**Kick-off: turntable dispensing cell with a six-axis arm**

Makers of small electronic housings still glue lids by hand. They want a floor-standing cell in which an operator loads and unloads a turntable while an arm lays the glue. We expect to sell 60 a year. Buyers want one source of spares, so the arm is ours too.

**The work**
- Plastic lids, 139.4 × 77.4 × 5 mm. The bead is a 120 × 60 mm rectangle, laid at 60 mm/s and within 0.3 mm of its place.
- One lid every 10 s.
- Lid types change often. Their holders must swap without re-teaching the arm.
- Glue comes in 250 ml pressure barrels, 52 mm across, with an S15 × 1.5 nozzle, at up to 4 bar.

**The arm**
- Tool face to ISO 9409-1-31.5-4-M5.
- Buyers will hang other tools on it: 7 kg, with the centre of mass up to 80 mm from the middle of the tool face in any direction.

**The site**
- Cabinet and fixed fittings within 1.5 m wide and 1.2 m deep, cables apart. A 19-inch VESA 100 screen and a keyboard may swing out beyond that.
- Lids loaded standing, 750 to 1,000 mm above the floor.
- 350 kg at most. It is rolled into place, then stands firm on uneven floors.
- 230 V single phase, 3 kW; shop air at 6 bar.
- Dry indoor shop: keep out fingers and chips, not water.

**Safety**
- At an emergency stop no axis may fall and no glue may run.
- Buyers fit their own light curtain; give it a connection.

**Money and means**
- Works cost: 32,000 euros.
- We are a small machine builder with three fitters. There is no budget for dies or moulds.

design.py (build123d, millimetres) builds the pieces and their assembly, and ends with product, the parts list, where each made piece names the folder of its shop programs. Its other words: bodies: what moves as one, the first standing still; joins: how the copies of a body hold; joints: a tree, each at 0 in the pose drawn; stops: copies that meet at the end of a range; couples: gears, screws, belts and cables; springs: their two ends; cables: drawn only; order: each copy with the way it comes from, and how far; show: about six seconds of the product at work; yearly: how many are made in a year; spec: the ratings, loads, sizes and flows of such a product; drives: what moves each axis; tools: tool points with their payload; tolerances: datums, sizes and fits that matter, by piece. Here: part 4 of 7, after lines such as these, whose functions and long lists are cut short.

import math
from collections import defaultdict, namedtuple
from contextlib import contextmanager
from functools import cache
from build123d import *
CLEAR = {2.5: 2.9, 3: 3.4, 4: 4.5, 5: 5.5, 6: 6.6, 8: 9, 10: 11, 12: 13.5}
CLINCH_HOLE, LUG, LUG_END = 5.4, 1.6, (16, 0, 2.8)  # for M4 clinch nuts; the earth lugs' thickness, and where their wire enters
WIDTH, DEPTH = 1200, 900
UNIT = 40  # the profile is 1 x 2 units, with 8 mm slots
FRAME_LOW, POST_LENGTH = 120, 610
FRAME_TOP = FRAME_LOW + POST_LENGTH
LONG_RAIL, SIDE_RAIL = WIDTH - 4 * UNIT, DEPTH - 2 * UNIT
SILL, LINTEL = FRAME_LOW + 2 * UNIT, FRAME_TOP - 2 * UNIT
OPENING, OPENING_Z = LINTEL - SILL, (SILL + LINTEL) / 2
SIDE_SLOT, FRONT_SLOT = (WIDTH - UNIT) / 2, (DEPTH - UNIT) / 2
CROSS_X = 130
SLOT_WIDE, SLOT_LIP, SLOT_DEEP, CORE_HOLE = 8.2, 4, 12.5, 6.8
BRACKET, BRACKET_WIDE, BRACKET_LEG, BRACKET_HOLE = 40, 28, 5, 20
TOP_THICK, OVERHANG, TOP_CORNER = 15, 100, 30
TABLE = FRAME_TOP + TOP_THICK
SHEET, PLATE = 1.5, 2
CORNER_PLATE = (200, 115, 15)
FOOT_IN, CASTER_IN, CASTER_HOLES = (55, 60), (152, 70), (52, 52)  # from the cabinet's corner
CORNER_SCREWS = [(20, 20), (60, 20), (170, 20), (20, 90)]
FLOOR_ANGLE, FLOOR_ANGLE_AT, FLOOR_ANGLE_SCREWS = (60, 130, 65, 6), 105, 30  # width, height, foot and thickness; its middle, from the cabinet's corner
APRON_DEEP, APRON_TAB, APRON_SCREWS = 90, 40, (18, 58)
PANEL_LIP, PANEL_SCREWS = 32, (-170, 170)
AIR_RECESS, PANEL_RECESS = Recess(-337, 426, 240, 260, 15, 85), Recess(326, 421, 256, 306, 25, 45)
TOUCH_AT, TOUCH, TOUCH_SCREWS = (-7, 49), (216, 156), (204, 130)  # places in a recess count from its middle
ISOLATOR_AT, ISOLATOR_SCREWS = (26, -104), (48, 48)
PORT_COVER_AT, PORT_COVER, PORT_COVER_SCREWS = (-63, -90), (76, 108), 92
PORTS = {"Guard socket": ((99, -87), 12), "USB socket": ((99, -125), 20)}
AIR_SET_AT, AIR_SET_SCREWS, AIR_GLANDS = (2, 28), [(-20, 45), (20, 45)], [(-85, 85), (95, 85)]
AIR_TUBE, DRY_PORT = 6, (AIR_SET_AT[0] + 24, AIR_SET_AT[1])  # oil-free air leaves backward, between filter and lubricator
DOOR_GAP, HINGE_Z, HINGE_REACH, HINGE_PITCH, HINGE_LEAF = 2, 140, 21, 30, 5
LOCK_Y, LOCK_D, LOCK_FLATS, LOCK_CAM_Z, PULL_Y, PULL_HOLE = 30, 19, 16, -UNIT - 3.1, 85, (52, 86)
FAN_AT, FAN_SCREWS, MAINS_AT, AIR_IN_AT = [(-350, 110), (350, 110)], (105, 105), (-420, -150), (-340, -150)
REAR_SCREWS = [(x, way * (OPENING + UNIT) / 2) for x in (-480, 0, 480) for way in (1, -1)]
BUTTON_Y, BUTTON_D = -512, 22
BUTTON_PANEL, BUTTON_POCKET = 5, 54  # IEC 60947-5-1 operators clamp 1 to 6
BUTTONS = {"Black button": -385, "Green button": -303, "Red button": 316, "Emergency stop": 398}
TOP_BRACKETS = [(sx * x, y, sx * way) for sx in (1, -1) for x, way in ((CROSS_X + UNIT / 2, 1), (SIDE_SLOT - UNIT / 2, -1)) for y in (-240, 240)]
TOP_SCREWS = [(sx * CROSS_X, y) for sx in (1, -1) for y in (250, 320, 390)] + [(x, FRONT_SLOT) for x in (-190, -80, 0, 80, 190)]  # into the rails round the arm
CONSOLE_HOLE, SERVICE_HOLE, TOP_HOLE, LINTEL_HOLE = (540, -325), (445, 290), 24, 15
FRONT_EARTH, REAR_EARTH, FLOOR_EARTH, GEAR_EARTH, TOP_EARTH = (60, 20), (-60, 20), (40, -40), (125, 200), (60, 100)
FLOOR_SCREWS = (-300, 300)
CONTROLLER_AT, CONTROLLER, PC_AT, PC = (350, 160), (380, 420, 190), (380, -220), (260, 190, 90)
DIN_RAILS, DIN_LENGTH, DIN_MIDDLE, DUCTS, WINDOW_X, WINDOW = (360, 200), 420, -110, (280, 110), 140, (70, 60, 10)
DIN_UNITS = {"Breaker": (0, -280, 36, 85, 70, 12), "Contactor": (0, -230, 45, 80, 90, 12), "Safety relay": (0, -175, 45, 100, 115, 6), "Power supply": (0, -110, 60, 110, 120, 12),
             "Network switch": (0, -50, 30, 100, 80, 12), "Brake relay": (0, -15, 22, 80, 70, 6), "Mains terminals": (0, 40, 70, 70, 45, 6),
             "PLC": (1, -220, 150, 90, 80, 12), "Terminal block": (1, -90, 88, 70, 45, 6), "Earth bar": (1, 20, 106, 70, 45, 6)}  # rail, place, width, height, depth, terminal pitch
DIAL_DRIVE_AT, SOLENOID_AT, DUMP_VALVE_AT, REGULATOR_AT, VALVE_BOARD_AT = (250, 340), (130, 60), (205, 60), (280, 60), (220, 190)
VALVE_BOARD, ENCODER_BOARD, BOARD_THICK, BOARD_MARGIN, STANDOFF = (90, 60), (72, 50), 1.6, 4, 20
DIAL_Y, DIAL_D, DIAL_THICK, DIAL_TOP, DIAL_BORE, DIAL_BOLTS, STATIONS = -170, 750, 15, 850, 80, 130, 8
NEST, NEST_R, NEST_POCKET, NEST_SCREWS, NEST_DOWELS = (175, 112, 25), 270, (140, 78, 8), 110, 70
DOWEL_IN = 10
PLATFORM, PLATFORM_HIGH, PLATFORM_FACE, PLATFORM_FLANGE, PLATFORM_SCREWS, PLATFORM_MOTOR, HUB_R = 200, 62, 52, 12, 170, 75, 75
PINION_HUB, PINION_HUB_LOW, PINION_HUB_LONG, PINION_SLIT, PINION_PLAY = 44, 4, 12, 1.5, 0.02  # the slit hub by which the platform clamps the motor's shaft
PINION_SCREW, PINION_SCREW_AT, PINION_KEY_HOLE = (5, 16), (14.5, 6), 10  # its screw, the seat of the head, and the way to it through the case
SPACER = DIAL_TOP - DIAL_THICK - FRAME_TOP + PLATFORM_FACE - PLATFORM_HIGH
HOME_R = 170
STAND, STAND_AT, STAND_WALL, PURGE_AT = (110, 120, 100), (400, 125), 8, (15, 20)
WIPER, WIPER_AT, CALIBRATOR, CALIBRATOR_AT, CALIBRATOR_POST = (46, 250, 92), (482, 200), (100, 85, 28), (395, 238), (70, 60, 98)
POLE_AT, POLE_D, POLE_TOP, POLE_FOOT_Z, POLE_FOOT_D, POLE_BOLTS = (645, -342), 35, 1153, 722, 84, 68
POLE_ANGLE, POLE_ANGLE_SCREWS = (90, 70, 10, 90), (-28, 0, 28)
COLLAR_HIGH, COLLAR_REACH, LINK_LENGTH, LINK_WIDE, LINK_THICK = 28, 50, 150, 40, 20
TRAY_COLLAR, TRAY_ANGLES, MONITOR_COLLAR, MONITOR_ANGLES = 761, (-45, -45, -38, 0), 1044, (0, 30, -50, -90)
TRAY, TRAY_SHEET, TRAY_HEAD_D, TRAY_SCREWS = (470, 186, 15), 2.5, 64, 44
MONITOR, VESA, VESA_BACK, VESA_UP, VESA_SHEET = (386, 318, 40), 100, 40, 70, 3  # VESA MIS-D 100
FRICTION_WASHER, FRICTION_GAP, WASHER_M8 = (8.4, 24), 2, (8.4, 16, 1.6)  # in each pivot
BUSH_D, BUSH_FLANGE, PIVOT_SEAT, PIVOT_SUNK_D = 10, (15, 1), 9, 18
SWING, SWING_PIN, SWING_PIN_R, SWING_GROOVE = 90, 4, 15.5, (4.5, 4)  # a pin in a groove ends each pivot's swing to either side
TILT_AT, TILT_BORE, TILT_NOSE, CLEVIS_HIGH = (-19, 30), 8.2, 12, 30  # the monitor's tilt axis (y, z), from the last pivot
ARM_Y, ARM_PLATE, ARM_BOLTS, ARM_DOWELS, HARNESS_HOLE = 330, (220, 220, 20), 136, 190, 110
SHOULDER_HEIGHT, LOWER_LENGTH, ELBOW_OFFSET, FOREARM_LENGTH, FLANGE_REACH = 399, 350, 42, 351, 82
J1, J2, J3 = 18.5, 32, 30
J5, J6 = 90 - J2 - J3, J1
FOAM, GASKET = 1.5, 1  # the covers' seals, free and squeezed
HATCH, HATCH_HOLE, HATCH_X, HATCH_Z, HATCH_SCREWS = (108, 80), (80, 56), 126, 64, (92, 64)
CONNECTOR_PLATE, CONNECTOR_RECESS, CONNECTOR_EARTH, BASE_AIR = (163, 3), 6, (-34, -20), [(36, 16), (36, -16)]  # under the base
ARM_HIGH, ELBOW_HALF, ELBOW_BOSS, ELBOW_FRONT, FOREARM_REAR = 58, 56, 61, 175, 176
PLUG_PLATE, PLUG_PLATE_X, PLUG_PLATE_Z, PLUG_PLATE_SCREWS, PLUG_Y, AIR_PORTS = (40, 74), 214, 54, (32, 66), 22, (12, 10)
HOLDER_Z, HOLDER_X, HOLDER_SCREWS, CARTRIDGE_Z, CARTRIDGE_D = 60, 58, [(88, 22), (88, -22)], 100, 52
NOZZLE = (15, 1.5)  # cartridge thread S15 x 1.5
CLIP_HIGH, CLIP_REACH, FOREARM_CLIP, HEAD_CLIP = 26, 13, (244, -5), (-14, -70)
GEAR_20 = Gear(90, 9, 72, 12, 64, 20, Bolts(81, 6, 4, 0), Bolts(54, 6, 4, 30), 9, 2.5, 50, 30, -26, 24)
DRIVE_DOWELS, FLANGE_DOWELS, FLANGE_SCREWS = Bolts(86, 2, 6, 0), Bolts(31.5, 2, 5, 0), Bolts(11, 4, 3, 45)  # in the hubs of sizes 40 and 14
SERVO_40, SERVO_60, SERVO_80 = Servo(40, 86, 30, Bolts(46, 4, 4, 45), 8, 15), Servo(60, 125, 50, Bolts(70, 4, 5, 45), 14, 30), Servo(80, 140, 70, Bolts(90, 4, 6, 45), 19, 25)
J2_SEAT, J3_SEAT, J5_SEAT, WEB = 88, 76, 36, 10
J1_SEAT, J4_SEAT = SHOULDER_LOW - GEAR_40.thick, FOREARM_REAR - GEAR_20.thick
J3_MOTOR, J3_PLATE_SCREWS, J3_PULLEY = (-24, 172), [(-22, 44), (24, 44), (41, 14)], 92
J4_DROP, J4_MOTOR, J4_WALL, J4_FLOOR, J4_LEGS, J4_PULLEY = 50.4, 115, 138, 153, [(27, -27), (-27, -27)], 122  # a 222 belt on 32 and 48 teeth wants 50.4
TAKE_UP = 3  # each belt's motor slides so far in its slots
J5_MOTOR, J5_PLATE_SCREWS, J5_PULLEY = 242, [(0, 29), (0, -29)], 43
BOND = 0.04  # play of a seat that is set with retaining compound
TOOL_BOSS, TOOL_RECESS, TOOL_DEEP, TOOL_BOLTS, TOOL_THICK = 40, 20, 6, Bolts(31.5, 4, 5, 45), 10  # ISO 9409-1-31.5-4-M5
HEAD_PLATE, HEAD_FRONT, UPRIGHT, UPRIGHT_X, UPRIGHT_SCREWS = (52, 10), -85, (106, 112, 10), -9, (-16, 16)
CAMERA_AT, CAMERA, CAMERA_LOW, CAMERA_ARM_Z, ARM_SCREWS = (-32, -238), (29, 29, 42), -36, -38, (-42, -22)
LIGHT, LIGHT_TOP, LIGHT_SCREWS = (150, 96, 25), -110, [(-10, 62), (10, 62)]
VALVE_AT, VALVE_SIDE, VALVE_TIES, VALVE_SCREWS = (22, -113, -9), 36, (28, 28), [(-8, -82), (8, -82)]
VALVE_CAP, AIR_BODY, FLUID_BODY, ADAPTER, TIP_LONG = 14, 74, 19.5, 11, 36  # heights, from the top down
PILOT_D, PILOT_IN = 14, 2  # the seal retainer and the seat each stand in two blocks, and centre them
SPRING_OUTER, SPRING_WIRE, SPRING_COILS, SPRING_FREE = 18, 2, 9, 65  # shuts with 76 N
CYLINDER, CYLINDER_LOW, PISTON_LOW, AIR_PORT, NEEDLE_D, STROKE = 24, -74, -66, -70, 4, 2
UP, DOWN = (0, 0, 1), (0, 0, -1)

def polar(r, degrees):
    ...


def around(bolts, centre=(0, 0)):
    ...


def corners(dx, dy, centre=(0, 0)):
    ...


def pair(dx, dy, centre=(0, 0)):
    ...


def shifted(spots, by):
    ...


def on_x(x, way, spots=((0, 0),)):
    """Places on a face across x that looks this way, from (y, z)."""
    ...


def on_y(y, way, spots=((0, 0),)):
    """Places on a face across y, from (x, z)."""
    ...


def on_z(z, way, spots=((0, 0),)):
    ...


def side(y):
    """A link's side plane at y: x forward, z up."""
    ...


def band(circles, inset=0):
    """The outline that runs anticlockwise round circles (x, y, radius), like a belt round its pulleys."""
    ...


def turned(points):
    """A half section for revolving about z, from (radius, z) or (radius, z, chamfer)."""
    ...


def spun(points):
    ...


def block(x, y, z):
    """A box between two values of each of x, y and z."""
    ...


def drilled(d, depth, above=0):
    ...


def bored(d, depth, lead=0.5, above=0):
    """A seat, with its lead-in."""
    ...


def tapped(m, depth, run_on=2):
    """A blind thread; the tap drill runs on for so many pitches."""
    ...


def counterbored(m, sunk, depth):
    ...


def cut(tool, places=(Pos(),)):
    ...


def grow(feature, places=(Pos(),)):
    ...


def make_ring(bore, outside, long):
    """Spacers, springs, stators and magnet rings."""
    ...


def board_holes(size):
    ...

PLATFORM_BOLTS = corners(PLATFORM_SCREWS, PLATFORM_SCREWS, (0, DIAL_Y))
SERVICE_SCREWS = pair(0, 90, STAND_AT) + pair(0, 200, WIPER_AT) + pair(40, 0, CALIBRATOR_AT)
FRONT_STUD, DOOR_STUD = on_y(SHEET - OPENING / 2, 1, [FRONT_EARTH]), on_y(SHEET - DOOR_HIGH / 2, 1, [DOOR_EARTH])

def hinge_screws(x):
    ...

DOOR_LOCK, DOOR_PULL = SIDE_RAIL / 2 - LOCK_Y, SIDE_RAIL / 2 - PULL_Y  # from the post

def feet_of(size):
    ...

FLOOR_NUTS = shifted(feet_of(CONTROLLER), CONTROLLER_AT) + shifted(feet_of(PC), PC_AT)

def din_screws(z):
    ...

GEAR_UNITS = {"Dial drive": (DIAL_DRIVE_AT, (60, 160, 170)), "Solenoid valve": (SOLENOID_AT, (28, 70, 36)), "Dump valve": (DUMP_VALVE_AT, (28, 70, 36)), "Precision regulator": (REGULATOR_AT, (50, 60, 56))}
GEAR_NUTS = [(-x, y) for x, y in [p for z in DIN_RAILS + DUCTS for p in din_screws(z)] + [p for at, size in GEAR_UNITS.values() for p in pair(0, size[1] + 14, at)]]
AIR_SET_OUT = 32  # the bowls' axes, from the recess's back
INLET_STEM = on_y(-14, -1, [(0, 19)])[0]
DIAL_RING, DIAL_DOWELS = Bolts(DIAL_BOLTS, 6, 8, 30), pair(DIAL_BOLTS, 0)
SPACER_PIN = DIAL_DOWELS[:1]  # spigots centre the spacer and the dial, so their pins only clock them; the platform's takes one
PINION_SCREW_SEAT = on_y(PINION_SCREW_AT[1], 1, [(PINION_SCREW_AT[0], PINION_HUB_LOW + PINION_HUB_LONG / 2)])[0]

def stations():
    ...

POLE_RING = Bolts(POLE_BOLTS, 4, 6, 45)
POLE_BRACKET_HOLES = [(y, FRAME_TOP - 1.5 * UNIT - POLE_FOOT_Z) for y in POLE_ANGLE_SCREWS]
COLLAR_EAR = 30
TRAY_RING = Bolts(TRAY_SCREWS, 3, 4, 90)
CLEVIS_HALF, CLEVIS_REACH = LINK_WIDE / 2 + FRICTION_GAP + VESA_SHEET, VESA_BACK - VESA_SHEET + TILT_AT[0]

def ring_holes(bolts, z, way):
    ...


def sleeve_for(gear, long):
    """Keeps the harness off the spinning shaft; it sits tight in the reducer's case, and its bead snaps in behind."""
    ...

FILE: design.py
def make_j4_sleeve():
    return sleeve_for(GEAR_20, FOREARM_REAR + 3 - J4_PULLEY + 3)


def motor_plate(outline, servo, screws, m, thick, way):
    """Slots let the motor slide away from its reducer, to tension the belt."""
    with BuildPart() as plate:
        with BuildSketch():
            add(band(outline))
            Circle(servo.pilot / 2 + 0.15, mode=Mode.SUBTRACT)
            with Locations(*around(servo.bolts)):
                Circle(CLEAR[servo.bolts.m] / 2, mode=Mode.SUBTRACT)
            with Locations(*screws):
                SlotCenterToCenter(TAKE_UP, CLEAR[m], rotation=way, mode=Mode.SUBTRACT)
        extrude(amount=thick)
    return plate.part


def make_j3_motor_plate():
    return motor_plate([(41, 14, 8), (24, 45, 8), (-24, 45, 8), (-25, -25, 7), (25, -25, 7)], SERVO_60, J3_PLATE_SCREWS, 5, 4, 82)


def make_j5_motor_plate():
    return motor_plate([(17, 30, 6), (-17, 30, 6), (-17, -30, 6), (17, -30, 6)], SERVO_40, J5_PLATE_SCREWS, 4, 3, 0)


def make_j4_motor_bracket():
    """Its z = 0 is the motor's face; x points to the J4 axis. It slides in slots over its hollow legs, to tension the belt from behind."""
    legs = [(z + J4_DROP, y) for y, z in J4_LEGS]
    with BuildPart() as bracket:
        extrude(band([(*legs[0], 6.5), (-16, 16, 6), (-16, -16, 6), (*legs[1], 6.5), (J4_DROP, 0, -31)]), amount=4, dir=UP)
        grow(drilled(12, J4_WALL - J4_MOTOR), on_z(J4_WALL - J4_MOTOR, 1, legs))
        cut(bored(SERVO_40.pilot, 4), on_z(0, -1))
        cut(drilled(CLEAR[4], 4), ring_holes(SERVO_40.bolts, 4, 1))
        cut(drilled(8, J4_WALL - J4_MOTOR - 4), on_z(J4_WALL - J4_MOTOR, 1, legs))
        with BuildSketch():
            with Locations(*legs):
                SlotCenterToCenter(TAKE_UP, CLEAR[4])
        extrude(amount=4, mode=Mode.SUBTRACT)
    return bracket.part


# ================================================================ glue cartridge and dispensing head

COLLAR_SCREWS = [(22, 22), (22, -22)]


def make_cartridge_holder():
    """Its foot stands on z = 0; the upright's back is x = 0."""
    axis, foot = CARTRIDGE_Z - HOLDER_Z, [(x - HOLDER_X, y) for x, y in HOLDER_SCREWS]
    with BuildPart() as holder:
        add(block((0, 44), (-33, 33), (0, 8)))
        add(block((0, 8), (-33, 33), (0, axis + 33)))
        cut(drilled(NOZZLE[0] + 0.5, 8), on_x(8, 1, [(0, axis)]))
        cut(drilled(CLEAR[4], 8), on_x(8, 1, [(y, axis + z) for z, y in COLLAR_SCREWS]))
        cut(drilled(CLEAR[5], 8), on_z(8, 1, foot))
    return holder.part


def make_cartridge_collar():
    with BuildPart() as collar:
        revolve(turned([(9, 0), (35, 0, 0.5), (35, -7, 0.5), (29, -7), (29, -36, 1), (CARTRIDGE_D / 2 + 0.2, -36, 1), (CARTRIDGE_D / 2 + 0.2, -4), (9, -4)]), Axis.Z)
        cut(drilled(4, 7), on_z(0, 1, COLLAR_SCREWS))
    return collar.part


def make_cartridge():
    """A pressure barrel; its nozzle passes the holder, and the outlet adapter draws it against the collar's floor."""
    r, nozzle = CARTRIDGE_D / 2, NOZZLE[0] / 2
    with BuildPart() as cartridge:
        revolve(turned([(2.1, 18), (nozzle, 18, 0.5), (nozzle, -4), (r, -4, 3), (r, -166), (r + 2, -166), (r + 2, -172), (r - 2, -172), (r - 2, -7, 3), (2.1, -7)]), Axis.Z)
    return cartridge.part


def make_outlet_adapter():
    """It seals on the nozzle's end, and its ferrule grips the hose."""
    nozzle = NOZZLE[0] / 2
    with BuildPart() as adapter:
        with BuildSketch(Plane.XY.offset(8)):
            RegularPolygon(9.5, 6, major_radius=False)
        extrude(amount=13)
        with BuildSketch(Plane.XY.offset(21)):
            RegularPolygon(5, 6, major_radius=False)
        extrude(amount=10)
        cut(spun([(0, 8), (nozzle, 8), (nozzle, 18), (1.25, 18), (1.25, 22), (2, 22), (2, 31), (0, 31)]))
    return adapter.part


def make_cartridge_cap():
    """It screws into the cartridge's mouth."""
    r = CARTRIDGE_D / 2
    with BuildPart() as cap:
        revolve(turned([(2.1, -158), (r - 2, -158, 1), (r - 2, -172), (r + 2, -172), (r + 2, -182, 2), (9, -182), (9, -196), (6, -196), (6, -202), (7.5, -202), (7.5, -222, 1.5), (2.1, -222)]), Axis.Z)
    return cap.part


def make_head_plate():
    wide, thick = HEAD_PLATE
    with BuildPart() as plate:
        with BuildSketch():
            with Locations((0, (HEAD_FRONT + wide / 2) / 2)):
                Rectangle(wide, wide / 2 - HEAD_FRONT)
        extrude(amount=-thick)
        grow(spun([(0, 0), (TOOL_RECESS / 2 - 0.02, 0), (TOOL_RECESS / 2 - 0.02, 4, 0.5), (0, 4)]))
        cut(counterbored(5, 5, thick), on_z(-thick, -1, around(TOOL_BOLTS)))
        cut(drilled(FLANGE_DOWELS.m, 7), on_z(0, 1, [(0, FLANGE_DOWELS.circle / 2)]))
        cut(drilled(4, thick), on_z(0, 1, shifted([HEAD_CLIP], (CLIP_REACH, 0))))
        cut(tapped(4, 10), on_y(HEAD_FRONT, -1, [(x, -thick / 2) for x in UPRIGHT_SCREWS]))
    return plate.part


def make_head_upright():
    wide, high, thick = UPRIGHT
    front = HEAD_FRONT - thick
    with BuildPart() as upright:
        add(block((UPRIGHT_X - wide / 2, UPRIGHT_X + wide / 2), (front, HEAD_FRONT), (1, 1 - high)))
        cut(counterbored(4, 4.5, thick), on_y(front, -1, [(x, -HEAD_PLATE[1] / 2) for x in UPRIGHT_SCREWS]))
        cut(drilled(CLEAR[4], thick), on_y(front, -1, [(VALVE_AT[0] + x, VALVE_AT[2] + z) for x, z in VALVE_SCREWS] + [(x, LIGHT_TOP + 5) for x in ARM_SCREWS]))
        with BuildSketch(side(front)):  # the camera's height is set in these slots
            with Locations(*[(x, CAMERA_ARM_Z + 11) for x in ARM_SCREWS]):
                SlotCenterToCenter(26, CLEAR[4], rotation=90)
        extrude(amount=-thick, mode=Mode.SUBTRACT)
    return upright.part


CAMERA_SCREWS = [(CAMERA_AT[0] + dx, CAMERA_LOW + 26) for dx in (-10, 10)]


def make_camera_arm():
    x, back, front = (CAMERA_AT[0] - 15, CAMERA_AT[0] + 15), HEAD_FRONT - UPRIGHT[2], CAMERA_AT[1] + CAMERA[1] / 2
    with BuildPart() as arm:
        add(block(x, (front, back), (CAMERA_ARM_Z - 4, CAMERA_ARM_Z + 4)))
        add(block(x, (front, front + 10), (CAMERA_ARM_Z, CAMERA_LOW + CAMERA[2])))
        cut(tapped(4, 10), on_y(back, 1, [(at, CAMERA_ARM_Z) for at in ARM_SCREWS]))
        cut(drilled(CLEAR[3], 10), on_y(front, -1, CAMERA_SCREWS))
    return arm.part


def make_camera():
    with BuildPart() as camera:
        with BuildSketch(Plane.XY.offset(CAMERA_LOW)):
            with Locations(CAMERA_AT):
                RectangleRounded(*CAMERA[:2], 2)
        extrude(amount=CAMERA[2])
        grow(make_ring(25.4, 28, 12), on_z(CAMERA_LOW, -1, [CAMERA_AT]))  # C-mount
        grow(drilled(12, 4), on_z(CAMERA_LOW + CAMERA[2] + 4, 1, [CAMERA_AT]))
        cut(drilled(3, 5), on_y(CAMERA_AT[1] + CAMERA[1] / 2, 1, CAMERA_SCREWS))
        cut(make_ring(2.4, 3.4, 1), on_y(CAMERA_AT[1] - CAMERA[1] / 2, 1, corners(20, 34, (CAMERA_AT[0], CAMERA_LOW + CAMERA[2] / 2))))  # the heads of its case's screws
    return camera.part


def make_lens():
    with BuildPart() as lens:
        revolve(turned([(0, 4), (12.7, 4), (12.7, 0), (17, 0, 1), (17, -14), (17.5, -14), (17.5, -24), (17, -24), (17, -42, 1), (14, -42), (14, -38), (0, -37)]), Axis.Z)
    return lens.part


def make_light_arm():
    x, back = (CAMERA_AT[0] - 16, CAMERA_AT[0] + 16), HEAD_FRONT - UPRIGHT[2]
    with BuildPart() as arm:
        add(block(x, (CAMERA_AT[1] + LIGHT[1] / 2 + 6, back), (LIGHT_TOP, LIGHT_TOP + 10)))
        cut(tapped(4, 10), on_y(back, 1, [(at, LIGHT_TOP + 5) for at in ARM_SCREWS]))
        cut(counterbored(4, 4, 10), on_z(LIGHT_TOP + 10, 1, shifted(LIGHT_SCREWS, CAMERA_AT)))
    return arm.part


def make_ring_light():
    outside, inside, high = LIGHT[0] / 2, LIGHT[1] / 2, LIGHT[2]
    with BuildPart() as light:
        revolve(turned([(inside, 0, 1), (outside, 0, 1), (outside, -high, 1), (outside - 4, -high), (inside, -10)]), Axis.Z)
        cut(drilled(4, 8), on_z(0, 1, LIGHT_SCREWS))
    return light.part


AIR_TOP = -VALVE_CAP
AIR_LOW = AIR_TOP - AIR_BODY
FLUID_LOW = AIR_LOW - FLUID_BODY
SEAT_TOP, SEAT_LOW, GLUE_PORT = FLUID_LOW + PILOT_IN, FLUID_LOW - 4, AIR_LOW - 12.5
PISTON_TOP, STEM_TOP = PISTON_LOW + 10, PISTON_LOW + 40


def valve_block(top, high):
    with BuildPart() as body:
        with BuildSketch(Plane.XY.offset(top)) as square:
            Rectangle(VALVE_SIDE, VALVE_SIDE)
            chamfer(square.vertices(), 1.5)
        extrude(amount=-high)
    return body.part


def make_valve_cap():
    with BuildPart() as cap:
        add(valve_block(0, VALVE_CAP))
        cut(drilled(6, VALVE_CAP))
        cut(drilled(SPRING_OUTER + 1, 3), on_z(AIR_TOP, -1))  # seat of the spring
        cut(drilled(2, VALVE_CAP), on_z(0, 1, [(0, 11.5)]))  # vent
        cut(drilled(CLEAR[3], VALVE_CAP), on_z(0, 1, corners(*VALVE_TIES)))
    return cap.part


def make_air_body():
    with BuildPart() as body:
        add(valve_block(AIR_TOP, AIR_BODY))
        cut(bored(CYLINDER, AIR_TOP - CYLINDER_LOW, 1), on_z(AIR_TOP, 1))
        cut(drilled(NEEDLE_D + 0.1, AIR_BODY), on_z(AIR_LOW, -1))
        cut(bored(PILOT_D, PILOT_IN, 0.3), on_z(AIR_LOW, -1))
        cut(drilled(6.5, PILOT_IN + 1.9), on_z(AIR_LOW, -1))
        cut(drilled(5, 9), on_y(-VALVE_SIDE / 2, -1, [(0, AIR_PORT)]))
        cut(tapped(3, 8), on_z(AIR_TOP, 1, corners(*VALVE_TIES)) + on_z(AIR_LOW, -1, corners(*VALVE_TIES)))
        cut(tapped(4, 8), on_y(VALVE_SIDE / 2, 1, VALVE_SCREWS))
    return body.part


def make_seal_retainer():
    """It shuts both needle seals' grooves, and centres the fluid body on the air body."""
    r, bore, half = PILOT_D / 2 - 0.01, NEEDLE_D / 2 + 0.25, PILOT_IN - 0.05
    with BuildPart() as retainer:
        revolve(turned([(bore, -half), (r, -half, 0.3), (r, half, 0.3), (bore, half)]), Axis.Z)
    return retainer.part


def make_fluid_body():
    """The needle is guided in the air body, and runs clear here."""
    with BuildPart() as body:
        add(valve_block(AIR_LOW, FLUID_BODY))
        cut(drilled(NEEDLE_D + 0.3, FLUID_BODY), on_z(AIR_LOW, 1))
        cut(bored(PILOT_D, PILOT_IN, 0.3), on_z(AIR_LOW, 1) + on_z(FLUID_LOW, -1))
        cut(drilled(6.5, PILOT_IN + 1.9), on_z(AIR_LOW, 1))
        cut(drilled(8, FLUID_BODY - 7.5), on_z(FLUID_LOW, -1))
        cut(drilled(6, VALVE_SIDE / 2 - 9), on_y(-VALVE_SIDE / 2, -1, [(0, GLUE_PORT)]))
        cut(drilled(5, VALVE_SIDE / 2), on_y(-VALVE_SIDE / 2, -1, [(0, GLUE_PORT)]))
        cut(drilled(CLEAR[3], FLUID_BODY), on_z(AIR_LOW, 1, corners(*VALVE_TIES)))
    return body.part


def make_valve_seat():
    """It is centred in the fluid body, and centres the tip adapter; the O-ring in its rebate keeps the glue from passing round it."""
    r = PILOT_D / 2 - 0.01
    with BuildPart() as seat:
        revolve(turned([(1, SEAT_LOW), (5.75, SEAT_LOW, 0.3), (5.75, SEAT_LOW + 1.9), (r, SEAT_LOW + 1.9), (r, SEAT_TOP, 0.3), (2.5, SEAT_TOP), (1, SEAT_TOP - 1.5)]), Axis.Z)
    return seat.part


def make_tip_adapter():
    with BuildPart() as adapter:
        add(valve_block(FLUID_LOW, ADAPTER))
        cut(bored(PILOT_D, FLUID_LOW - SEAT_LOW - 1.2, 0.3), on_z(FLUID_LOW - 1.2, 1))
        cut(drilled(18, 1.2), on_z(FLUID_LOW, 1))
        cut(drilled(6, ADAPTER), on_z(FLUID_LOW, 1))
        cut(counterbored(3, 5.5, ADAPTER), on_z(FLUID_LOW - ADAPTER, -1, corners(*VALVE_TIES)))
    return adapter.part


def make_tip():
    """A Luer lock fitting with its needle."""
    with BuildPart() as tip:
        revolve(turned([(1, 6), (3, 6), (3, 0), (5.5, 0), (5.5, -12, 1), (3.5, -12), (2, -26), (0.9, -27), (0.9, -TIP_LONG), (0.5, -TIP_LONG), (0.5, -26), (1, -24)]), Axis.Z)
    return tip.part


def make_piston():
    r = CYLINDER / 2 - 0.04
    with BuildPart() as piston:
        revolve(turned([(0, STEM_TOP), (4, STEM_TOP, 0.5), (4, PISTON_TOP), (r, PISTON_TOP, 0.5), (r, PISTON_LOW + 6.3), (10.3, PISTON_LOW + 6.3), (10.3, PISTON_LOW + 3.7), (r, PISTON_LOW + 3.7), (r, PISTON_LOW, 0.5),
                        (NEEDLE_D / 2, PISTON_LOW, 0.3), (NEEDLE_D / 2, PISTON_TOP), (0, PISTON_TOP)]), Axis.Z)
    return piston.part


def make_needle():
    """Its cone shuts on the seat's; its end is bonded in the piston, and bears on the bore's floor."""
    end = (NEEDLE_D - BOND) / 2
    with BuildPart() as needle:
        revolve(turned([(0, PISTON_TOP), (end, PISTON_TOP, 0.6), (end, PISTON_LOW), (NEEDLE_D / 2, PISTON_LOW - 0.5), (NEEDLE_D / 2, SEAT_TOP - 0.5), (0.6, SEAT_TOP - 1.9), (0, SEAT_TOP - 1.9)]), Axis.Z)
    return needle.part


def make_valve_spring():
    return make_ring(SPRING_OUTER - 2 * SPRING_WIRE, SPRING_OUTER, AIR_TOP + 3 - PISTON_TOP)


def make_stroke_screw():
    """Its head is knurled."""
    with BuildPart() as screw:
        revolve(turned([(0, 18), (6, 18, 1), (6, 10, 0.5), (3, 10), (3, STEM_TOP + STROKE, 0.6), (0, STEM_TOP + STROKE)]), Axis.Z)
    return screw.part


# ================================================================ where each copy lies, what it moves with, and when it goes in

places, bodies, joins, joints, order = defaultdict(list), defaultdict(list, frame=[]), [], [], []
carriers, benches, profiles, earths = ["frame"], [order], [], {}
FLIP = Rot(180, 0, 0)

FORWARD, BACKWARD, LEFT, RIGHT = (1, 0, 0), (-1, 0, 0), (0, 1, 0), (0, -1, 0)


def point(frame, at=(0, 0, 0)):
    return [round(v, 4) for v in (frame * Pos(*at)).position]


def along(frame, way=UP):
    return [round(v, 6) + 0.0 for v in (frame * Pos(*way)).position - frame.position]


def within(frame, spots):
    return [frame * at for at in spots]


@contextmanager
def on(body):
    """What is placed meanwhile moves with this body."""
    carriers.append(body)
    yield
    carriers.pop()


@contextmanager
def group(name, frame, way, travel):
    """What is put meanwhile is built aside, and then goes in as one."""
    benches.append([])
    yield
    steps = benches.pop()
    benches[-1].append({"group": name, "steps": steps})
    step(["@" + name], frame, way, travel)


def copies(piece, spots, body=None):
    names = [f"{piece}-{len(places[piece]) + k + 1}" for k in range(len(spots))]
    places[piece] += spots
    bodies[body or carriers[-1]] += names
    return names


def step(names, frame, way, travel):
    """way: where they come from, in this frame; a list of moves leads from their place outward."""
    benches[-1].append({"put": names, **({"path": [along(frame, move) for move in way]} if isinstance(way, list) else {"from": along(frame, way), "travel": travel})})


def put(piece, spots, travel, way=UP, body=None, **held):
    """Places copies, one step for each direction; held names a join and the copy that they have it with."""
    spots = spots if isinstance(spots, list) else [spots]
    names, batches = copies(piece, spots, body), defaultdict(list)
    for name, at in zip(names, spots):
        batches[str(along(at, way[0] if isinstance(way, list) else way))].append((name, at))
        joins.extend([name, other, how] for how, other in held.items())
    for batch in batches.values():
        step([name for name, _ in batch], batch[0][1], way, travel)
    return names[0]


def put_unit(parts, at, travel, way=UP):
    """A bought unit goes in whole: parts are (piece, body) or (piece, body, place)."""
    names = [copies(piece, [own[0] if own else at], body)[0] for piece, body, *own in parts]
    step(names, at, way, travel)
    return names


def screws(head, m, length, spots, clear=3, aside=None):
    """clear: how far the tip starts from the seat; aside: a move that brings it there. All screws in what moves are set with thread locker."""
    return put(f"{head} screw M{m}x{length}", spots, length + clear, [(0, 0, length + clear), aside] if aside else UP)


def hinge(name, carrier, body, frame, way=UP, **words):
    joints.append({"name": name, "type": "hinge", "on": carrier, "moves": body, "at": point(frame), "axis": along(frame, way), **words})


def profile(piece, frame, length, way, travel=100):
    """Its T-nuts are slid in first; in_slots lists them."""
    nuts = []
    profiles.append((frame, length, nuts))
    with group(f"profile {len(profiles)}", Pos(), way, travel):
        name = put(piece, frame, length)
        step(nuts, frame, UP, length)
    return name


def in_slots(head, m, length, spots, thick, clear=3, aside=None):
    """Screws through this thickness into T-nuts."""
    for at in spots:
        face = at * Pos(0, 0, -thick)
        for frame, long, nuts in profiles:
            x, y, z = (frame.inverse() * face * Pos(0, 0, -SLOT_LIP)).position
            if abs(x) < UNIT / 2 and abs(y) < UNIT and 0 < z < long:
                nuts += copies(f"T-nut M{m}", [Location(Plane(face.position, x_dir=along(frame), z_dir=along(face)))], "frame")
        screws(head, m, length, [at], clear, aside)


def clinch(spots, sheet):
    put("Clinch nut M4", spots, 5, press=sheet)


def earth_lug(name, at):
    """On bare metal; the wire leaves along x."""
    put("Earth lug", at, 14)
    earths[name] = carriers[-1], at
    return [at * Pos(0, 0, LUG)]


def earth_screws(link, length, spots, angles):
    for end, at, angle in zip((" in", " out"), spots, angles):
        screws("Button", 5, length, earth_lug(link + end, at * Rot(0, 0, angle)))


def earth_stud(name, at, thick, sheet):
    put("Stud M5x12", at * Pos(0, 0, -thick), 14, DOWN, press=sheet)
    put("Nut M5", earth_lug(name, at), 12)


def facing(origin, x_dir, z_dir):
    return Location(Plane(origin, x_dir=x_dir, z_dir=z_dir))


# ---------------------------------------------------------------- cabinet

SIGNS = [(sx, sy) for sy in (-1, 1) for sx in (-1, 1)]
LEVELS = {1: SILL - UNIT, -1: LINTEL + UNIT}  # the rails' middles, by the way toward the opening
HINGE_CLEAR = 27
COVER_LENGTHS = {"post": POST_LENGTH, "apron": POST_LENGTH - 2 * UNIT, "end": POST_LENGTH // 2 - HINGE_Z - HINGE_CLEAR, "middle": 2 * (HINGE_Z - HINGE_CLEAR), "long": LONG_RAIL, "side": SIDE_RAIL,
                 "pole": SIDE_RAIL // 2 - POLE_AT[1] - POLE_ANGLE[3] // 2}
frame_members = {}


def brackets(spots):
    for at in spots:
        put("Bracket", at, 30, (0.7, 0, 0.7))
    in_slots("Cap", 8, 16, [at * hole for at in spots for hole in on_z(BRACKET_LEG, 1, [(BRACKET_HOLE, 0)]) + on_x(BRACKET_LEG, 1, [(0, BRACKET_HOLE)])], BRACKET_LEG, BRACKET)


def fit_posts(sy):
    for sx in (-1, 1):
        frame_members["post", sx, sy] = profile("Post", Pos(sx * (WIDTH / 2 - UNIT), sy * FRONT_SLOT, FRAME_LOW) * Rot(0, 0, 90), POST_LENGTH, (sx, 0, 0))


def fit_long_rail(sy, level):
    piece = "Front lintel" if sy == level == -1 else "Long rail"
    frame_members["long", sy, level] = profile(piece, facing((-LONG_RAIL / 2, sy * FRONT_SLOT, LEVELS[level]), LEFT, FORWARD), LONG_RAIL, (0, sy, 0))


def fit_side_rails(level):
    for x in (-CROSS_X, CROSS_X, -SIDE_SLOT, SIDE_SLOT):
        frame_members["side", x, level] = profile("Side rail", facing((x, -SIDE_RAIL / 2, LEVELS[level]), BACKWARD, LEFT), SIDE_RAIL, UP)


def fit_brackets(level):
    z = LEVELS[level] + level * UNIT
    brackets([facing((sx * LONG_RAIL / 2, sy * FRONT_SLOT, z), (-sx, 0, 0), (0, 0, level)) for sx, sy in SIGNS]
             + [facing((sx * SIDE_SLOT, sy * SIDE_RAIL / 2, z), (0, -sy, 0), (0, 0, level)) for sx, sy in SIGNS]
             + [facing((sx * (CROSS_X + UNIT / 2), sy * SIDE_RAIL / 2, LEVELS[level] - UNIT / 2), (sx, 0, 0), (0, -sy, 0)) for sx, sy in SIGNS])


def fit_corner(sx, sy):
    thick = CORNER_PLATE[2]
    low = FRAME_LOW - thick

    def under(spots, z=low):
        return on_z(z, -1, [(sx * (WIDTH / 2 - x), sy * (DEPTH / 2 - y)) for x, y in spots])

    put("Corner plate", facing((sx * WIDTH / 2, sy * DEPTH / 2, low if sx == sy else FRAME_LOW), (-sx, 0, 0), (0, 0, sx * sy)), 40, (0, 0, -sx * sy))
    screws("Cap", 8, 30, under(CORNER_SCREWS[:2]))
    in_slots("Cap", 8, 25, under(CORNER_SCREWS[2:]), thick)
    put("Caster", Pos(under([CASTER_IN])[0].position) * Rot(0, 0, -90 if sx > 0 else 0), 30, DOWN)
    screws("Cap", 6, 16, under(corners(*CASTER_HOLES, CASTER_IN), low - 4))
    foot = Pos(under([FOOT_IN], 0)[0].position)
    with group(f"foot {len(places['Foot']) + 1}", foot, DOWN, 45):
        put("Foot", foot, 20)
        put("Thin nut M16", foot * Pos(0, 0, low - 8), 50)


GEAR_FACE = facing((-CROSS_X - UNIT / 2 - PLATE, 0, SILL + PLATE), RIGHT, BACKWARD)
GEAR_BACK = GEAR_FACE * Rot(0, 180, 0)
VALVE_BOARD_PLACE = GEAR_FACE * Pos(*VALVE_BOARD_AT, STANDOFF - PLATE)


def fit_board(piece, at, size, sheet):
    holes = board_holes(size)
    put("Standoff", within(at, on_z(-STANDOFF, 1, holes)), 14, DOWN, press=sheet)
    put(piece, at, 20)
    screws("Button", 3, 6, within(at, on_z(BOARD_THICK, 1, holes)))


def fit_electrical_plate():
    with group("electrical plate", GEAR_FACE, UP, 60):
        plate = put("Electrical plate", GEAR_BACK, 20)
        clinch(within(GEAR_BACK, on_z(PLATE, 1, GEAR_NUTS)), plate)
        earth_stud("electrical plate", GEAR_FACE * Pos(*GEAR_EARTH) * Rot(0, 0, 90), PLATE, plate)
        put("Window edging", GEAR_FACE * Pos(WINDOW_X, DUCTS[0]), 10, snap=plate)
        for row, z in enumerate(DIN_RAILS):
            rail = put("DIN rail", GEAR_FACE * Pos(DIN_MIDDLE, z), 20)
            screws("Button", 4, 6, within(GEAR_FACE, on_z(1, 1, din_screws(z))))
            for name, (own, x, *_) in DIN_UNITS.items():
                if own == row:
                    put(name, GEAR_FACE * Pos(x, z), 10, snap=rail)
        put("Wiring duct", [GEAR_FACE * Pos(DIN_MIDDLE, z) for z in DUCTS], 50)
        screws("Button", 4, 8, within(GEAR_FACE, on_z(2, 1, [p for z in DUCTS for p in din_screws(z)])))
        for name, (at, size) in GEAR_UNITS.items():
            put(name, GEAR_FACE * Pos(*at), 50)
            screws("Button", 4, 8, within(GEAR_FACE, on_z(3, 1, pair(0, size[1] + 14, at))))
        fit_board("Valve board", VALVE_BOARD_PLACE, VALVE_BOARD, plate)
    in_slots("Button", 5, 12, on_z(SILL + 2 * PLATE, 1, [(-CROSS_X, y) for y in FLOOR_SCREWS]), 2 * PLATE)
    in_slots("Button", 5, 10, within(GEAR_FACE, on_z(0, 1, [(y, OPENING + UNIT / 2 - PLATE) for y in FLOOR_SCREWS])), PLATE)


def fit_frame():
    fit_long_rail(-1, 1)
    fit_posts(-1)
    fit_side_rails(1)
    fit_long_rail(1, 1)
    fit_posts(1)
    fit_brackets(1)
    for sy in (-1, 1):
        fit_long_rail(sy, -1)
    with group("floor", Pos(), UP, POST_LENGTH):
        floor = put("Floor", Pos(0, 0, SILL), 20)
        clinch(on_z(SILL, -1, FLOOR_NUTS), floor)
        earth_stud("floor", Pos(*FLOOR_EARTH, SILL + PLATE) * Rot(0, 0, 180), PLATE, floor)
    in_slots("Button", 5, 10, on_z(SILL + PLATE, 1, [(CROSS_X, y) for y in FLOOR_SCREWS]), PLATE)
    for piece, at, size in (("Arm controller", CONTROLLER_AT, CONTROLLER), ("Vision computer", PC_AT, PC)):
        put(piece, Pos(*at, SILL + PLATE), POST_LENGTH)
        screws("Button", 4, 8, on_z(SILL + PLATE + 2, 1, shifted(feet_of(size), at)))
    fit_side_rails(-1)
    fit_brackets(-1)
    for sx, sy in SIGNS:
        fit_corner(sx, sy)
    in_slots("Button", 5, 12, earth_lug("frame", facing((CROSS_X, TOP_EARTH[1], LINTEL), RIGHT, DOWN)), LUG)
    fit_electrical_plate()


def recess_place(recess):
    return on_y(recess.deep - DEPTH / 2, -1, [(recess.x, recess.z)])[0]


FRONT, REAR = facing((0, -DEPTH / 2, OPENING_Z), BACKWARD, LEFT), facing((0, DEPTH / 2 + SHEET, OPENING_Z), FORWARD, RIGHT)
AIR_BACK, PANEL_BACK = recess_place(AIR_RECESS), recess_place(PANEL_RECESS)
AIR_SET, AIR_IN = AIR_BACK * Pos(*AIR_SET_AT), REAR * Pos(*AIR_IN_AT) * FLIP


def through_wall(piece, nut, at, wall):
    put(piece, at, 60)
    put(nut, at * Pos(0, 0, -wall) * FLIP, 45)


def fit_front_panel():
    put("Lintel bush", on_y(UNIT / 2 - FRONT_SLOT, 1, [(0, LINTEL + UNIT)]), UNIT + 5, snap="Front lintel-1")
    with group("front panel", FRONT, DOWN, 150):
        panel = put("Front panel", FRONT, 20)
        earth_stud("front panel", FRONT * FRONT_STUD[0], SHEET, panel)
        for name, recess in (("Air recess", AIR_RECESS), ("Panel recess", PANEL_RECESS)):
            wall = put(name + " wall", FRONT * Pos(-recess.x, recess.z - OPENING_Z, SHEET), 40, weld=panel)
            put(name + " back", recess_place(recess) * Pos(0, 0, -PLATE), 20, DOWN, weld=wall)
        clinch(within(AIR_SET, on_z(-PLATE, -1, AIR_SET_SCREWS)), "Air recess back-1")
        clinch(within(PANEL_BACK, on_z(-PLATE, -1, pair(0, PORT_COVER_SCREWS, PORT_COVER_AT))), "Panel recess back-1")
        put("Grommet", within(AIR_BACK, on_z(0, 1, [*AIR_GLANDS, DRY_PORT])), 10, DOWN, snap="Air recess back-1")
        put("Air set", AIR_SET, 90)
        screws("Button", 4, 8, within(AIR_SET, on_z(2, 1, AIR_SET_SCREWS)))
        put("Gauge", AIR_SET * Pos(0, -4, AIR_SET_OUT + 20.5), 40)
        touch, isolator = PANEL_BACK * Pos(*TOUCH_AT), PANEL_BACK * Pos(*ISOLATOR_AT)
        joins.append([*put_unit([("Touch panel", None), ("Touch screen", None, touch * Pos(0, 0, 4))], touch, 80), "glue"])
        put_unit([("Isolator", None), ("Isolator knob", "isolator knob")], isolator, 110)
        screws("Button", 4, 6, within(PANEL_BACK, on_z(-PLATE, -1, corners(*TOUCH_SCREWS, TOUCH_AT) + corners(*ISOLATOR_SCREWS, ISOLATOR_AT))))
        put("Port cover", PANEL_BACK * Pos(*PORT_COVER_AT), 50)
        screws("Button", 4, 6, within(PANEL_BACK, on_z(SHEET, 1, pair(0, PORT_COVER_SCREWS, PORT_COVER_AT))))
        for name, (at, d) in PORTS.items():
            through_wall(name, f"Thin nut M{d}x1.5", PANEL_BACK * Pos(*at), PLATE)
    hinge("isolator", "frame", "isolator knob", isolator, range=[0, 90], holds_by=["Isolator-1", "Isolator knob-1"])
    for way in (1, -1):
        in_slots("Button", 5, 10, within(FRONT, on_y(way * (OPENING / 2 - SHEET), -way, [(x, UNIT / 2) for x in PANEL_SCREWS])), SHEET, 50, (0, way * 45, 0))


def fit_rear_panel():
    with group("rear panel", REAR, DOWN, 80):
        panel = put("Rear panel", REAR, 20)
        earth_stud("rear panel", REAR * Pos(*REAR_EARTH, SHEET) * Rot(0, 0, 90), SHEET, panel)
        put("Fan", within(REAR, on_z(SHEET, 1, FAN_AT)), 20)
        put("Fan filter", within(REAR, on_z(0, -1, FAN_AT)), 20)
        screws("Button", 4, 20, within(REAR, on_z(-8, -1, [p for at in FAN_AT for p in corners(*FAN_SCREWS, at)])))
        through_wall("Mains gland", "Thin nut M20x1.5", REAR * Pos(*MAINS_AT) * FLIP, SHEET)
        valve = put_unit([("Air inlet", None), ("Air inlet knob", "air knob", AIR_IN * INLET_STEM)], AIR_IN, 60)
        put("Thin nut M12x1.5", AIR_IN * Pos(0, 0, -SHEET) * FLIP, 45)
    hinge("air shut-off", "frame", "air knob", AIR_IN * INLET_STEM, range=[0, 90], holds_by=valve)
    in_slots("Button", 5, 10, within(REAR, on_z(0, -1, REAR_SCREWS)), SHEET)


def fit_tabletop():
    apron = facing((0, -DEPTH / 2 - APRON_DEEP, FRAME_TOP), BACKWARD, LEFT)
    put("Apron", apron, 60, DOWN)
    in_slots("Button", 5, 10, within(apron, on_z(APRON_DEEP - SHEET, -1, [(way * (LONG_RAIL + UNIT) / 2, z - 2 * UNIT) for way in (1, -1) for z in APRON_SCREWS])), SHEET)
    hangers = [facing((x, y, FRAME_TOP), (way, 0, 0), DOWN) for x, y, way in TOP_BRACKETS]
    put("Bracket", hangers, 50, DOWN)
    in_slots("Cap", 8, 16, [at * on_x(BRACKET_LEG, 1, [(0, BRACKET_HOLE)])[0] for at in hangers], BRACKET_LEG, BRACKET)
    with group("tabletop", Pos(), UP, 220):
        top = put("Tabletop", Pos(0, 0, FRAME_TOP), 20)
        put("Console cable plug", on_z(TABLE, 1, [CONSOLE_HOLE]), TOP_THICK + 5, snap=top)
        put("Service cable plug", on_z(TABLE, 1, [SERVICE_HOLE]), TOP_THICK + 5, snap=top)
        screws("Button", 5, 10, earth_lug("tabletop", facing((*TOP_EARTH, FRAME_TOP), RIGHT, DOWN)))
        fit_platform()
        fit_service()
        for name, x in BUTTONS.items():
            through_wall(name, "Button nut", Pos(x, BUTTON_Y, TABLE), BUTTON_PANEL)
    for at in hangers:
        screws("Cap", 8, 14, [at * Pos(BRACKET_HOLE, 0, BRACKET_LEG)], 78)
    in_slots("Sunk", 8, 25, on_z(TABLE, 1, TOP_SCREWS), TOP_THICK)


def fit_strikes():
    for sx in (-1, 1):
        strike = facing((sx * (WIDTH / 2 - UNIT), 0, OPENING_Z), LEFT, (-sx, 0, 0))
        name = put("Door strike", strike, 5)
        in_slots("Button", 5, 12, within(strike, on_z(3, 1, pair(0, OPENING + UNIT))), 3)
        put("Door seal", strike, 45, DOWN, glue=name)


def fit_doors():
    for sx, sy in SIGNS:
        name = f"{'front' if sy < 0 else 'rear'} {'left' if sx < 0 else 'right'}"
        door, lock = name + " door", name + " lock"
        outside = facing((sx * WIDTH / 2, sy * SIDE_RAIL / 2, OPENING_Z), (0, -sy, 0), (sx, 0, 0))
        keyhole, pins = outside * Pos(DOOR_LOCK, 0), [outside * Pos(1, way * HINGE_Z, HINGE_LEAF) for way in (1, -1)]
        with on(door), group(door, outside, UP, 60):
            leaf = put("Door", outside * FLIP, 20)
            earth_stud(door, outside * FLIP * DOOR_STUD[0] * Rot(0, 0, 180), SHEET, leaf)
            for pin in pins:
                put_unit([("Frame leaf", "frame"), ("Door leaf", door)], pin, 20)
            screws("Sunk", 5, 12, within(outside, on_z(HINGE_LEAF, 1, hinge_screws(HINGE_REACH + 1))))
            put("Nut M5", within(outside, on_z(-SHEET, -1, hinge_screws(HINGE_REACH + 1))), 10)
            put("Door pull", outside * Pos(DOOR_PULL, 0), 25, snap=leaf)
            body, barrel = put_unit([("Lock body", door), ("Lock barrel", lock)], keyhole, 50)
            put("Lock nut", keyhole * Pos(0, 0, -SHEET) * FLIP, 48)
        with on(lock):
            cam = put("Lock cam", keyhole, 70, DOWN)
            put("Cam washer", within(keyhole, on_z(LOCK_CAM_Z - 2.5, -1)), 60)
            screws("Button", 4, 8, within(keyhole, on_z(LOCK_CAM_Z - 3.5, -1)), 60)
        in_slots("Sunk", 5, 12, within(outside, on_z(HINGE_LEAF, 1, hinge_screws(1 - HINGE_REACH))), HINGE_LEAF)
        hinge(door, "frame", door, pins[0], RIGHT, range=[0, 180], after={lock: 90}, holds_by=[cam, f"Door strike-{1 if sx < 0 else 2}"])
        hinge(lock, door, lock, keyhole, range=[0, 90], holds_by=[body, barrel])


def fit_floor_angles():
    """They go on last, where the cell is to stand."""
    for sx, sy in SIGNS:
        at = facing((sx * (WIDTH / 2 - FLOOR_ANGLE_AT), sy * DEPTH / 2, 0), (-sy, 0, 0), (0, sy, 0))
        put("Floor angle", at, 30)
        screws("Cap", 6, 16, within(at, on_z(FLOOR_ANGLE[3], 1, pair(FLOOR_ANGLE_SCREWS, 0, (0, FRAME_LOW - CORNER_PLATE[2] / 2)))))


def fit_slot_covers():
    def cover(kind, member, middle, run, way):
        put(f"Slot cover {COVER_LENGTHS[kind]}", facing(middle, run, way), 8, snap=frame_members[member])

    for sx, sy in SIGNS:
        post, end = ("post", sx, sy), (POST_LENGTH - COVER_LENGTHS["end"]) / 2
        inner = "apron" if sy < 0 else "post"
        cover("post", post, (sx * SIDE_SLOT, sy * DEPTH / 2, OPENING_Z), UP, (0, sy, 0))
        cover(inner, post, (sx * (SIDE_SLOT - UNIT), sy * DEPTH / 2, FRAME_LOW + COVER_LENGTHS[inner] / 2), UP, (0, sy, 0))
        for kind, z in (("end", -end), ("middle", 0), ("end", end)):
            cover(kind, post, (sx * WIDTH / 2, sy * FRONT_SLOT, OPENING_Z + z), UP, (sx, 0, 0))
        for level, z in LEVELS.items():
            slot = z + sy * UNIT / 2
            kind = "pole" if (sx, sy, level) == (1, -1, -1) else "side"
            cover(kind, ("side", sx * SIDE_SLOT, level), (sx * WIDTH / 2, (SIDE_RAIL - COVER_LENGTHS[kind]) / 2, slot), LEFT, (sx, 0, 0))
            if level == (1 if sy < 0 else -sx):  # the others lie under the apron and the rear panel
                cover("long", ("long", sy, level), (0, sy * DEPTH / 2, z + sx * UNIT / 2), FORWARD, (0, sy, 0))


# ---------------------------------------------------------------- dial, needle service and console

PLATFORM_PLACE, HOME, DIAL = Pos(0, DIAL_Y, FRAME_TOP - PLATFORM_FACE), Pos(-HOME_R, DIAL_Y, TABLE), Pos(0, DIAL_Y, DIAL_TOP)
DIAL_MOTOR, CALIBRATOR_PLACE = PLATFORM_PLACE * Pos(0, PLATFORM_MOTOR), Pos(*CALIBRATOR_AT, TABLE + CALIBRATOR_POST[2])


def fit_platform():
    with group("platform", Pos(), DOWN, 30):
        *_, pinion = put_unit([("Platform case", None), ("Platform table", "dial"), ("Platform pinion", "dial rotor", DIAL_MOTOR)], PLATFORM_PLACE, 20)
        _, rotor = put_unit([("Dial motor", None), ("Dial motor rotor", "dial rotor")], DIAL_MOTOR, 30, DOWN)
        screws("Cap", 6, 25, within(DIAL_MOTOR, on_z(-SERVO_80.side / 6, -1, around(SERVO_80.bolts))))
        with on("dial rotor"):  # tightened last, so that the motor's bearings carry no end load
            screws("Cap", *PINION_SCREW, [DIAL_MOTOR * PINION_SCREW_SEAT], PINION_HUB)
        joins.append([rotor, pinion, "clamp"])
    screws("Cap", 8, 20, on_z(FRAME_TOP - PLATFORM_FLANGE, -1, PLATFORM_BOLTS))
    put("Home sensor", HOME, 30)
    put("Thin nut M12x1", [HOME, HOME * Pos(0, 0, -TOP_THICK) * FLIP], 85)


def fit_dial():
    with on("dial"):
        foot = PLATFORM_PLACE * Pos(0, 0, PLATFORM_HIGH)
        with group("dial spacer", foot, UP, 25):
            spacer = put("Dial spacer", foot, 20)
            put("Drive diamond pin", within(foot, on_z(DOWEL_IN, -1, SPACER_PIN) + on_z(SPACER - DOWEL_IN, 1, DIAL_DOWELS)), 15, glue=spacer)
        with group("dial", DIAL, UP, 40):
            dial = put("Dial", DIAL * Pos(0, 0, -DIAL_THICK), 20)
            screws("Cap", 8, 8, within(DIAL, on_z(-DIAL_THICK, -1, [(-HOME_R, 0)])))
        screws("Cap", 8, 120, within(DIAL, on_z(-9, 1, around(DIAL_RING))))
        nests = [DIAL * turn * Pos(NEST_R, 0) for turn in stations()]
        for pin, way, join in (("Dowel 6x20", -1, "press"), ("Nest diamond pin", 1, "glue")):
            put(pin, [nest * Pos(way * NEST_DOWELS / 2, 0, -DOWEL_IN) for nest in nests], 15, **{join: dial})
        put("Nest", nests, 15)
        floor = NEST[2] - NEST_POCKET[2]
        screws("Cap", 5, 20, [nest * at for nest in nests for at in on_z(floor - 6, 1, pair(NEST_SCREWS, 0))])
        put("Workpiece", [nest * Pos(0, 0, floor) for nest in nests], 15)
        joins.extend([f"Workpiece-{k + 1}", f"Nest-{k + 1}", "rests"] for k in range(STATIONS))
    hinge("dial", "frame", "dial", DIAL)
    hinge("dial rotor", "frame", "dial rotor", DIAL_MOTOR)


def fit_service():
    stand = put("Service stand", Pos(*STAND_AT, TABLE), 30)
    put("Needle wiper", Pos(*WIPER_AT, TABLE), 30)
    put("Calibrator post", Pos(*CALIBRATOR_AT, TABLE), 30)
    screws("Cap", 5, 25, on_z(FRAME_TOP, -1, SERVICE_SCREWS))
    put("Purge cup", Pos(*STAND_AT, TABLE + STAND[2]) * Pos(*PURGE_AT), 60, rests=stand)
    put("Needle calibrator", CALIBRATOR_PLACE, 30)
    screws("Cap", 4, 16, within(CALIBRATOR_PLACE, on_z(CALIBRATOR[2] - 18, 1, pair(58, 48))))


POLE = Pos(*POLE_AT, POLE_FOOT_Z)


def console_arm(height, angles, rises):
    """The collar's top, and the underside of each link and of what it carries; rises: from each of these to the next."""
    feet = [Pos(*POLE_AT, height + COLLAR_HIGH)]
    for reach, angle, rise in zip((COLLAR_REACH, LINK_LENGTH, LINK_LENGTH), angles, rises):
        feet.append(feet[-1] * Pos(*polar(reach, angle), rise))
    return [foot * Rot(0, 0, angle) for foot, angle in zip(feet, angles)]


STOREY = LINK_THICK + FRICTION_GAP
TRAY_ARM = console_arm(TRAY_COLLAR, TRAY_ANGLES, (FRICTION_GAP, STOREY, STOREY))
MONITOR_ARM = console_arm(MONITOR_COLLAR, MONITOR_ANGLES, (FRICTION_GAP, -STOREY, STOREY))
TRAY_PLACE, VESA_FOOT = TRAY_ARM[-1] * Pos(0, 0, LINK_THICK), Pos(MONITOR_ARM[-1].position)
MONITOR_PLACE, TILT = VESA_FOOT * on_y(-VESA_BACK, -1, [(0, VESA_UP)])[0], VESA_FOOT * on_x(0, 1, [TILT_AT])[0]
KEYBOARD, MOUSE = TRAY_PLACE * Pos(-50, 0, TRAY_SHEET), TRAY_PLACE * Pos(175, 0, TRAY_SHEET)


def swings(names, angles):
    return {name: [before - angle - SWING, before - angle + SWING] for name, before, angle in zip(names, angles, angles[1:])}


TRAY_BODIES, MONITOR_BODIES = ("tray inner link", "tray outer link", "tray"), ("monitor inner link", "monitor outer link", "tilt block")
SWINGS = {**swings(TRAY_BODIES, TRAY_ANGLES), **swings(MONITOR_BODIES, MONITOR_ANGLES), "monitor": [-17.5, 10.5]}
SWINGS["tray outer link"][0], SWINGS["tilt block"][0] = -92.5, -26.5  # here the tray meets the pole, and the monitor its inner link


def fit_collar(top, pole):
    at = top * Pos(0, 0, -COLLAR_HIGH)
    name = put("Collar", at, POLE_TOP - at.position.Z + 5, clamp=pole)
    screws("Cap", 6, 25, within(at, on_x(13, 1, [(COLLAR_EAR, COLLAR_HIGH / 2)])))
    return "frame", name, top


def fit_pivot(carrier, piece, body, at):  # set to 2 kN, it bears 24 N m on the washer's rim; the monitor at full reach puts 13 N m on it
    """The piece turns in its bush on the screw's plain shank. The screw presses it on a friction washer, and a nut locks the screw in the carrier: (body, copy, place)."""
    under, holder, along_it = carrier
    seat = Location(Plane(at.position, x_dir=along(along_it, FORWARD), z_dir=along(at))) * Pos(0, 0, -FRICTION_GAP)
    head = PIVOT_SEAT + BUSH_FLANGE[1]
    with on(under):
        put("Dowel 4x12", seat * Pos(-SWING_PIN_R, 0, -7), 10, press=holder)
        washer = put("Friction washer", seat, 8)
        with on(body), group(body, at, UP, 25):
            name = put(piece, at, 20)
            put("Pivot bush", at, 45, press=name)
        put("Washer M8", at * Pos(0, 0, head), 45)
        screws("Cap", 8, 40, [at * Pos(0, 0, head + WASHER_M8[2])], 35)
        put("Thin nut M8", seat * Pos(0, 0, -LINK_THICK) * FLIP, 12)
    hinge(body, under, body, Pos(at.position), range=SWINGS[body], holds_by=[washer, name])
    return body, name, at


def fit_tilt(knuckle):
    ends = [TILT, TILT * FLIP]
    with on("monitor"):
        with group("VESA bracket", VESA_FOOT, RIGHT, 45):
            plate = put("VESA bracket", MONITOR_PLACE * FLIP, 20)
            put("Tilt clevis", MONITOR_PLACE * Pos(0, TILT_AT[1] - VESA_UP, -VESA_SHEET) * FLIP, 20, weld=plate)
        washers = [put("Friction washer", end * Pos(0, 0, LINK_WIDE / 2), 40, FORWARD) for end in ends]
        put("Washer M8", [end * Pos(0, 0, CLEVIS_HALF) for end in ends], 10)
        screws("Cap", 8, 65, [ends[0] * Pos(0, 0, CLEVIS_HALF + WASHER_M8[2])])
        put("Lock nut M8", ends[1] * Pos(0, 0, CLEVIS_HALF + WASHER_M8[2]), 15)
        put_unit([("Monitor", None), ("Monitor screen", None, MONITOR_PLACE * Pos(0, 0, MONITOR[2] - 4))], MONITOR_PLACE, 30)
        screws("Button", 4, 10, within(MONITOR_PLACE, on_z(-VESA_SHEET, -1, corners(VESA, VESA))))
    hinge("monitor", "tilt block", "monitor", TILT, range=SWINGS["monitor"], holds_by=[washers[0], knuckle])


def fit_console():
    put("Pole bracket", POLE, 30, FORWARD)
    in_slots("Cap", 8, 20, on_x(WIDTH / 2 + POLE_ANGLE[2], 1, shifted(POLE_BRACKET_HOLES, (POLE_AT[1], POLE_FOOT_Z))), POLE_ANGLE[2])
    with group("pole", POLE, UP, 40):
        foot = put("Pole foot", POLE, 20)
        pole = put("Pole", POLE * Pos(0, 0, 8), 35, weld=foot)
    put("Pole screw", within(POLE, on_z(9, 1, around(POLE_RING))), 55)
    carrier = fit_collar(TRAY_ARM[0], pole)
    for piece, body, at in zip(("Link", "Link", "Tray head"), TRAY_BODIES, TRAY_ARM[1:]):
        carrier = fit_pivot(carrier, piece, body, at)
    with on("tray"):
        tray = put("Tray", TRAY_PLACE, 20)
        screws("Button", 4, 10, within(TRAY_PLACE, on_z(TRAY_SHEET, 1, around(TRAY_RING))))
    collar, inner, outer, last = MONITOR_ARM
    carrier = fit_collar(collar, pole)
    put("Pole cap", Pos(*POLE_AT, POLE_TOP - 2), 15, press=pole)
    for piece, body, at in zip(("Link", "Link", "Tilt block"), MONITOR_BODIES, (inner, outer * Pos(0, 0, LINK_THICK) * FLIP, last)):
        carrier = fit_pivot(carrier, piece, body, at)
    fit_tilt(carrier[1])
    with on("tray"):
        put("Keyboard", KEYBOARD, 30, rests=tray)
        put("Mouse", MOUSE, 30, rests=tray)


# ---------------------------------------------------------------- arm

BASE = Pos(0, ARM_Y, TABLE + ARM_PLATE[2]) * Rot(0, 0, -90)
SHOULDER = BASE * Rot(0, 0, J1)
LOWER_ARM = SHOULDER * Pos(0, 0, SHOULDER_HEIGHT) * Rot(0, J2, 0)
FOREARM_AXIS = LOWER_ARM * Pos(0, 0, LOWER_LENGTH) * Rot(0, J3, 0) * Pos(0, 0, ELBOW_OFFSET)  # of the elbow too
WRIST_CENTRE = FOREARM_AXIS * Pos(FOREARM_LENGTH, 0, 0) * Rot(0, J5, 0)
HEAD = Pos((WRIST_CENTRE * Pos(FLANGE_REACH, 0, 0)).position)
HATCH_PLACE = BASE * on_x(-HATCH_X, -1, [(0, HATCH_Z)])[0] * Rot(0, 0, 90)
ENCODER_BOARD_PLACE = HATCH_PLACE * Pos(0, 0, GASKET + PLATE - STANDOFF) * FLIP

CARTRIDGE, PLUGS = FOREARM_AXIS * on_x(HOLDER_X, 1, [(0, CARTRIDGE_Z)])[0], FOREARM_AXIS * Pos(PLUG_PLATE_X, 0, PLUG_PLATE_Z + 3)
VALVE, AIR_IN_USE = HEAD * Pos(*VALVE_AT), (AIR_PORTS[0] / 2, -AIR_PORTS[1] / 2)
CONNECTORS, RELEASE = BASE * Pos(0, 0, CONNECTOR_RECESS - CONNECTOR_PLATE[1]), HATCH_PLACE * Pos(0, 0, GASKET + PLATE)
CLIPS = {"forearm": FOREARM_AXIS * Pos(*FOREARM_CLIP, PLUG_PLATE_Z), "head": HEAD * Pos(*HEAD_CLIP) * Rot(0, 0, 90)}

# the reducers' flanges, and the motors' faces
J1_GEAR, J2_GEAR = SHOULDER * Pos(0, 0, J1_SEAT), SHOULDER * on_y(J2_SEAT, 1, [(0, SHOULDER_HEIGHT)])[0]
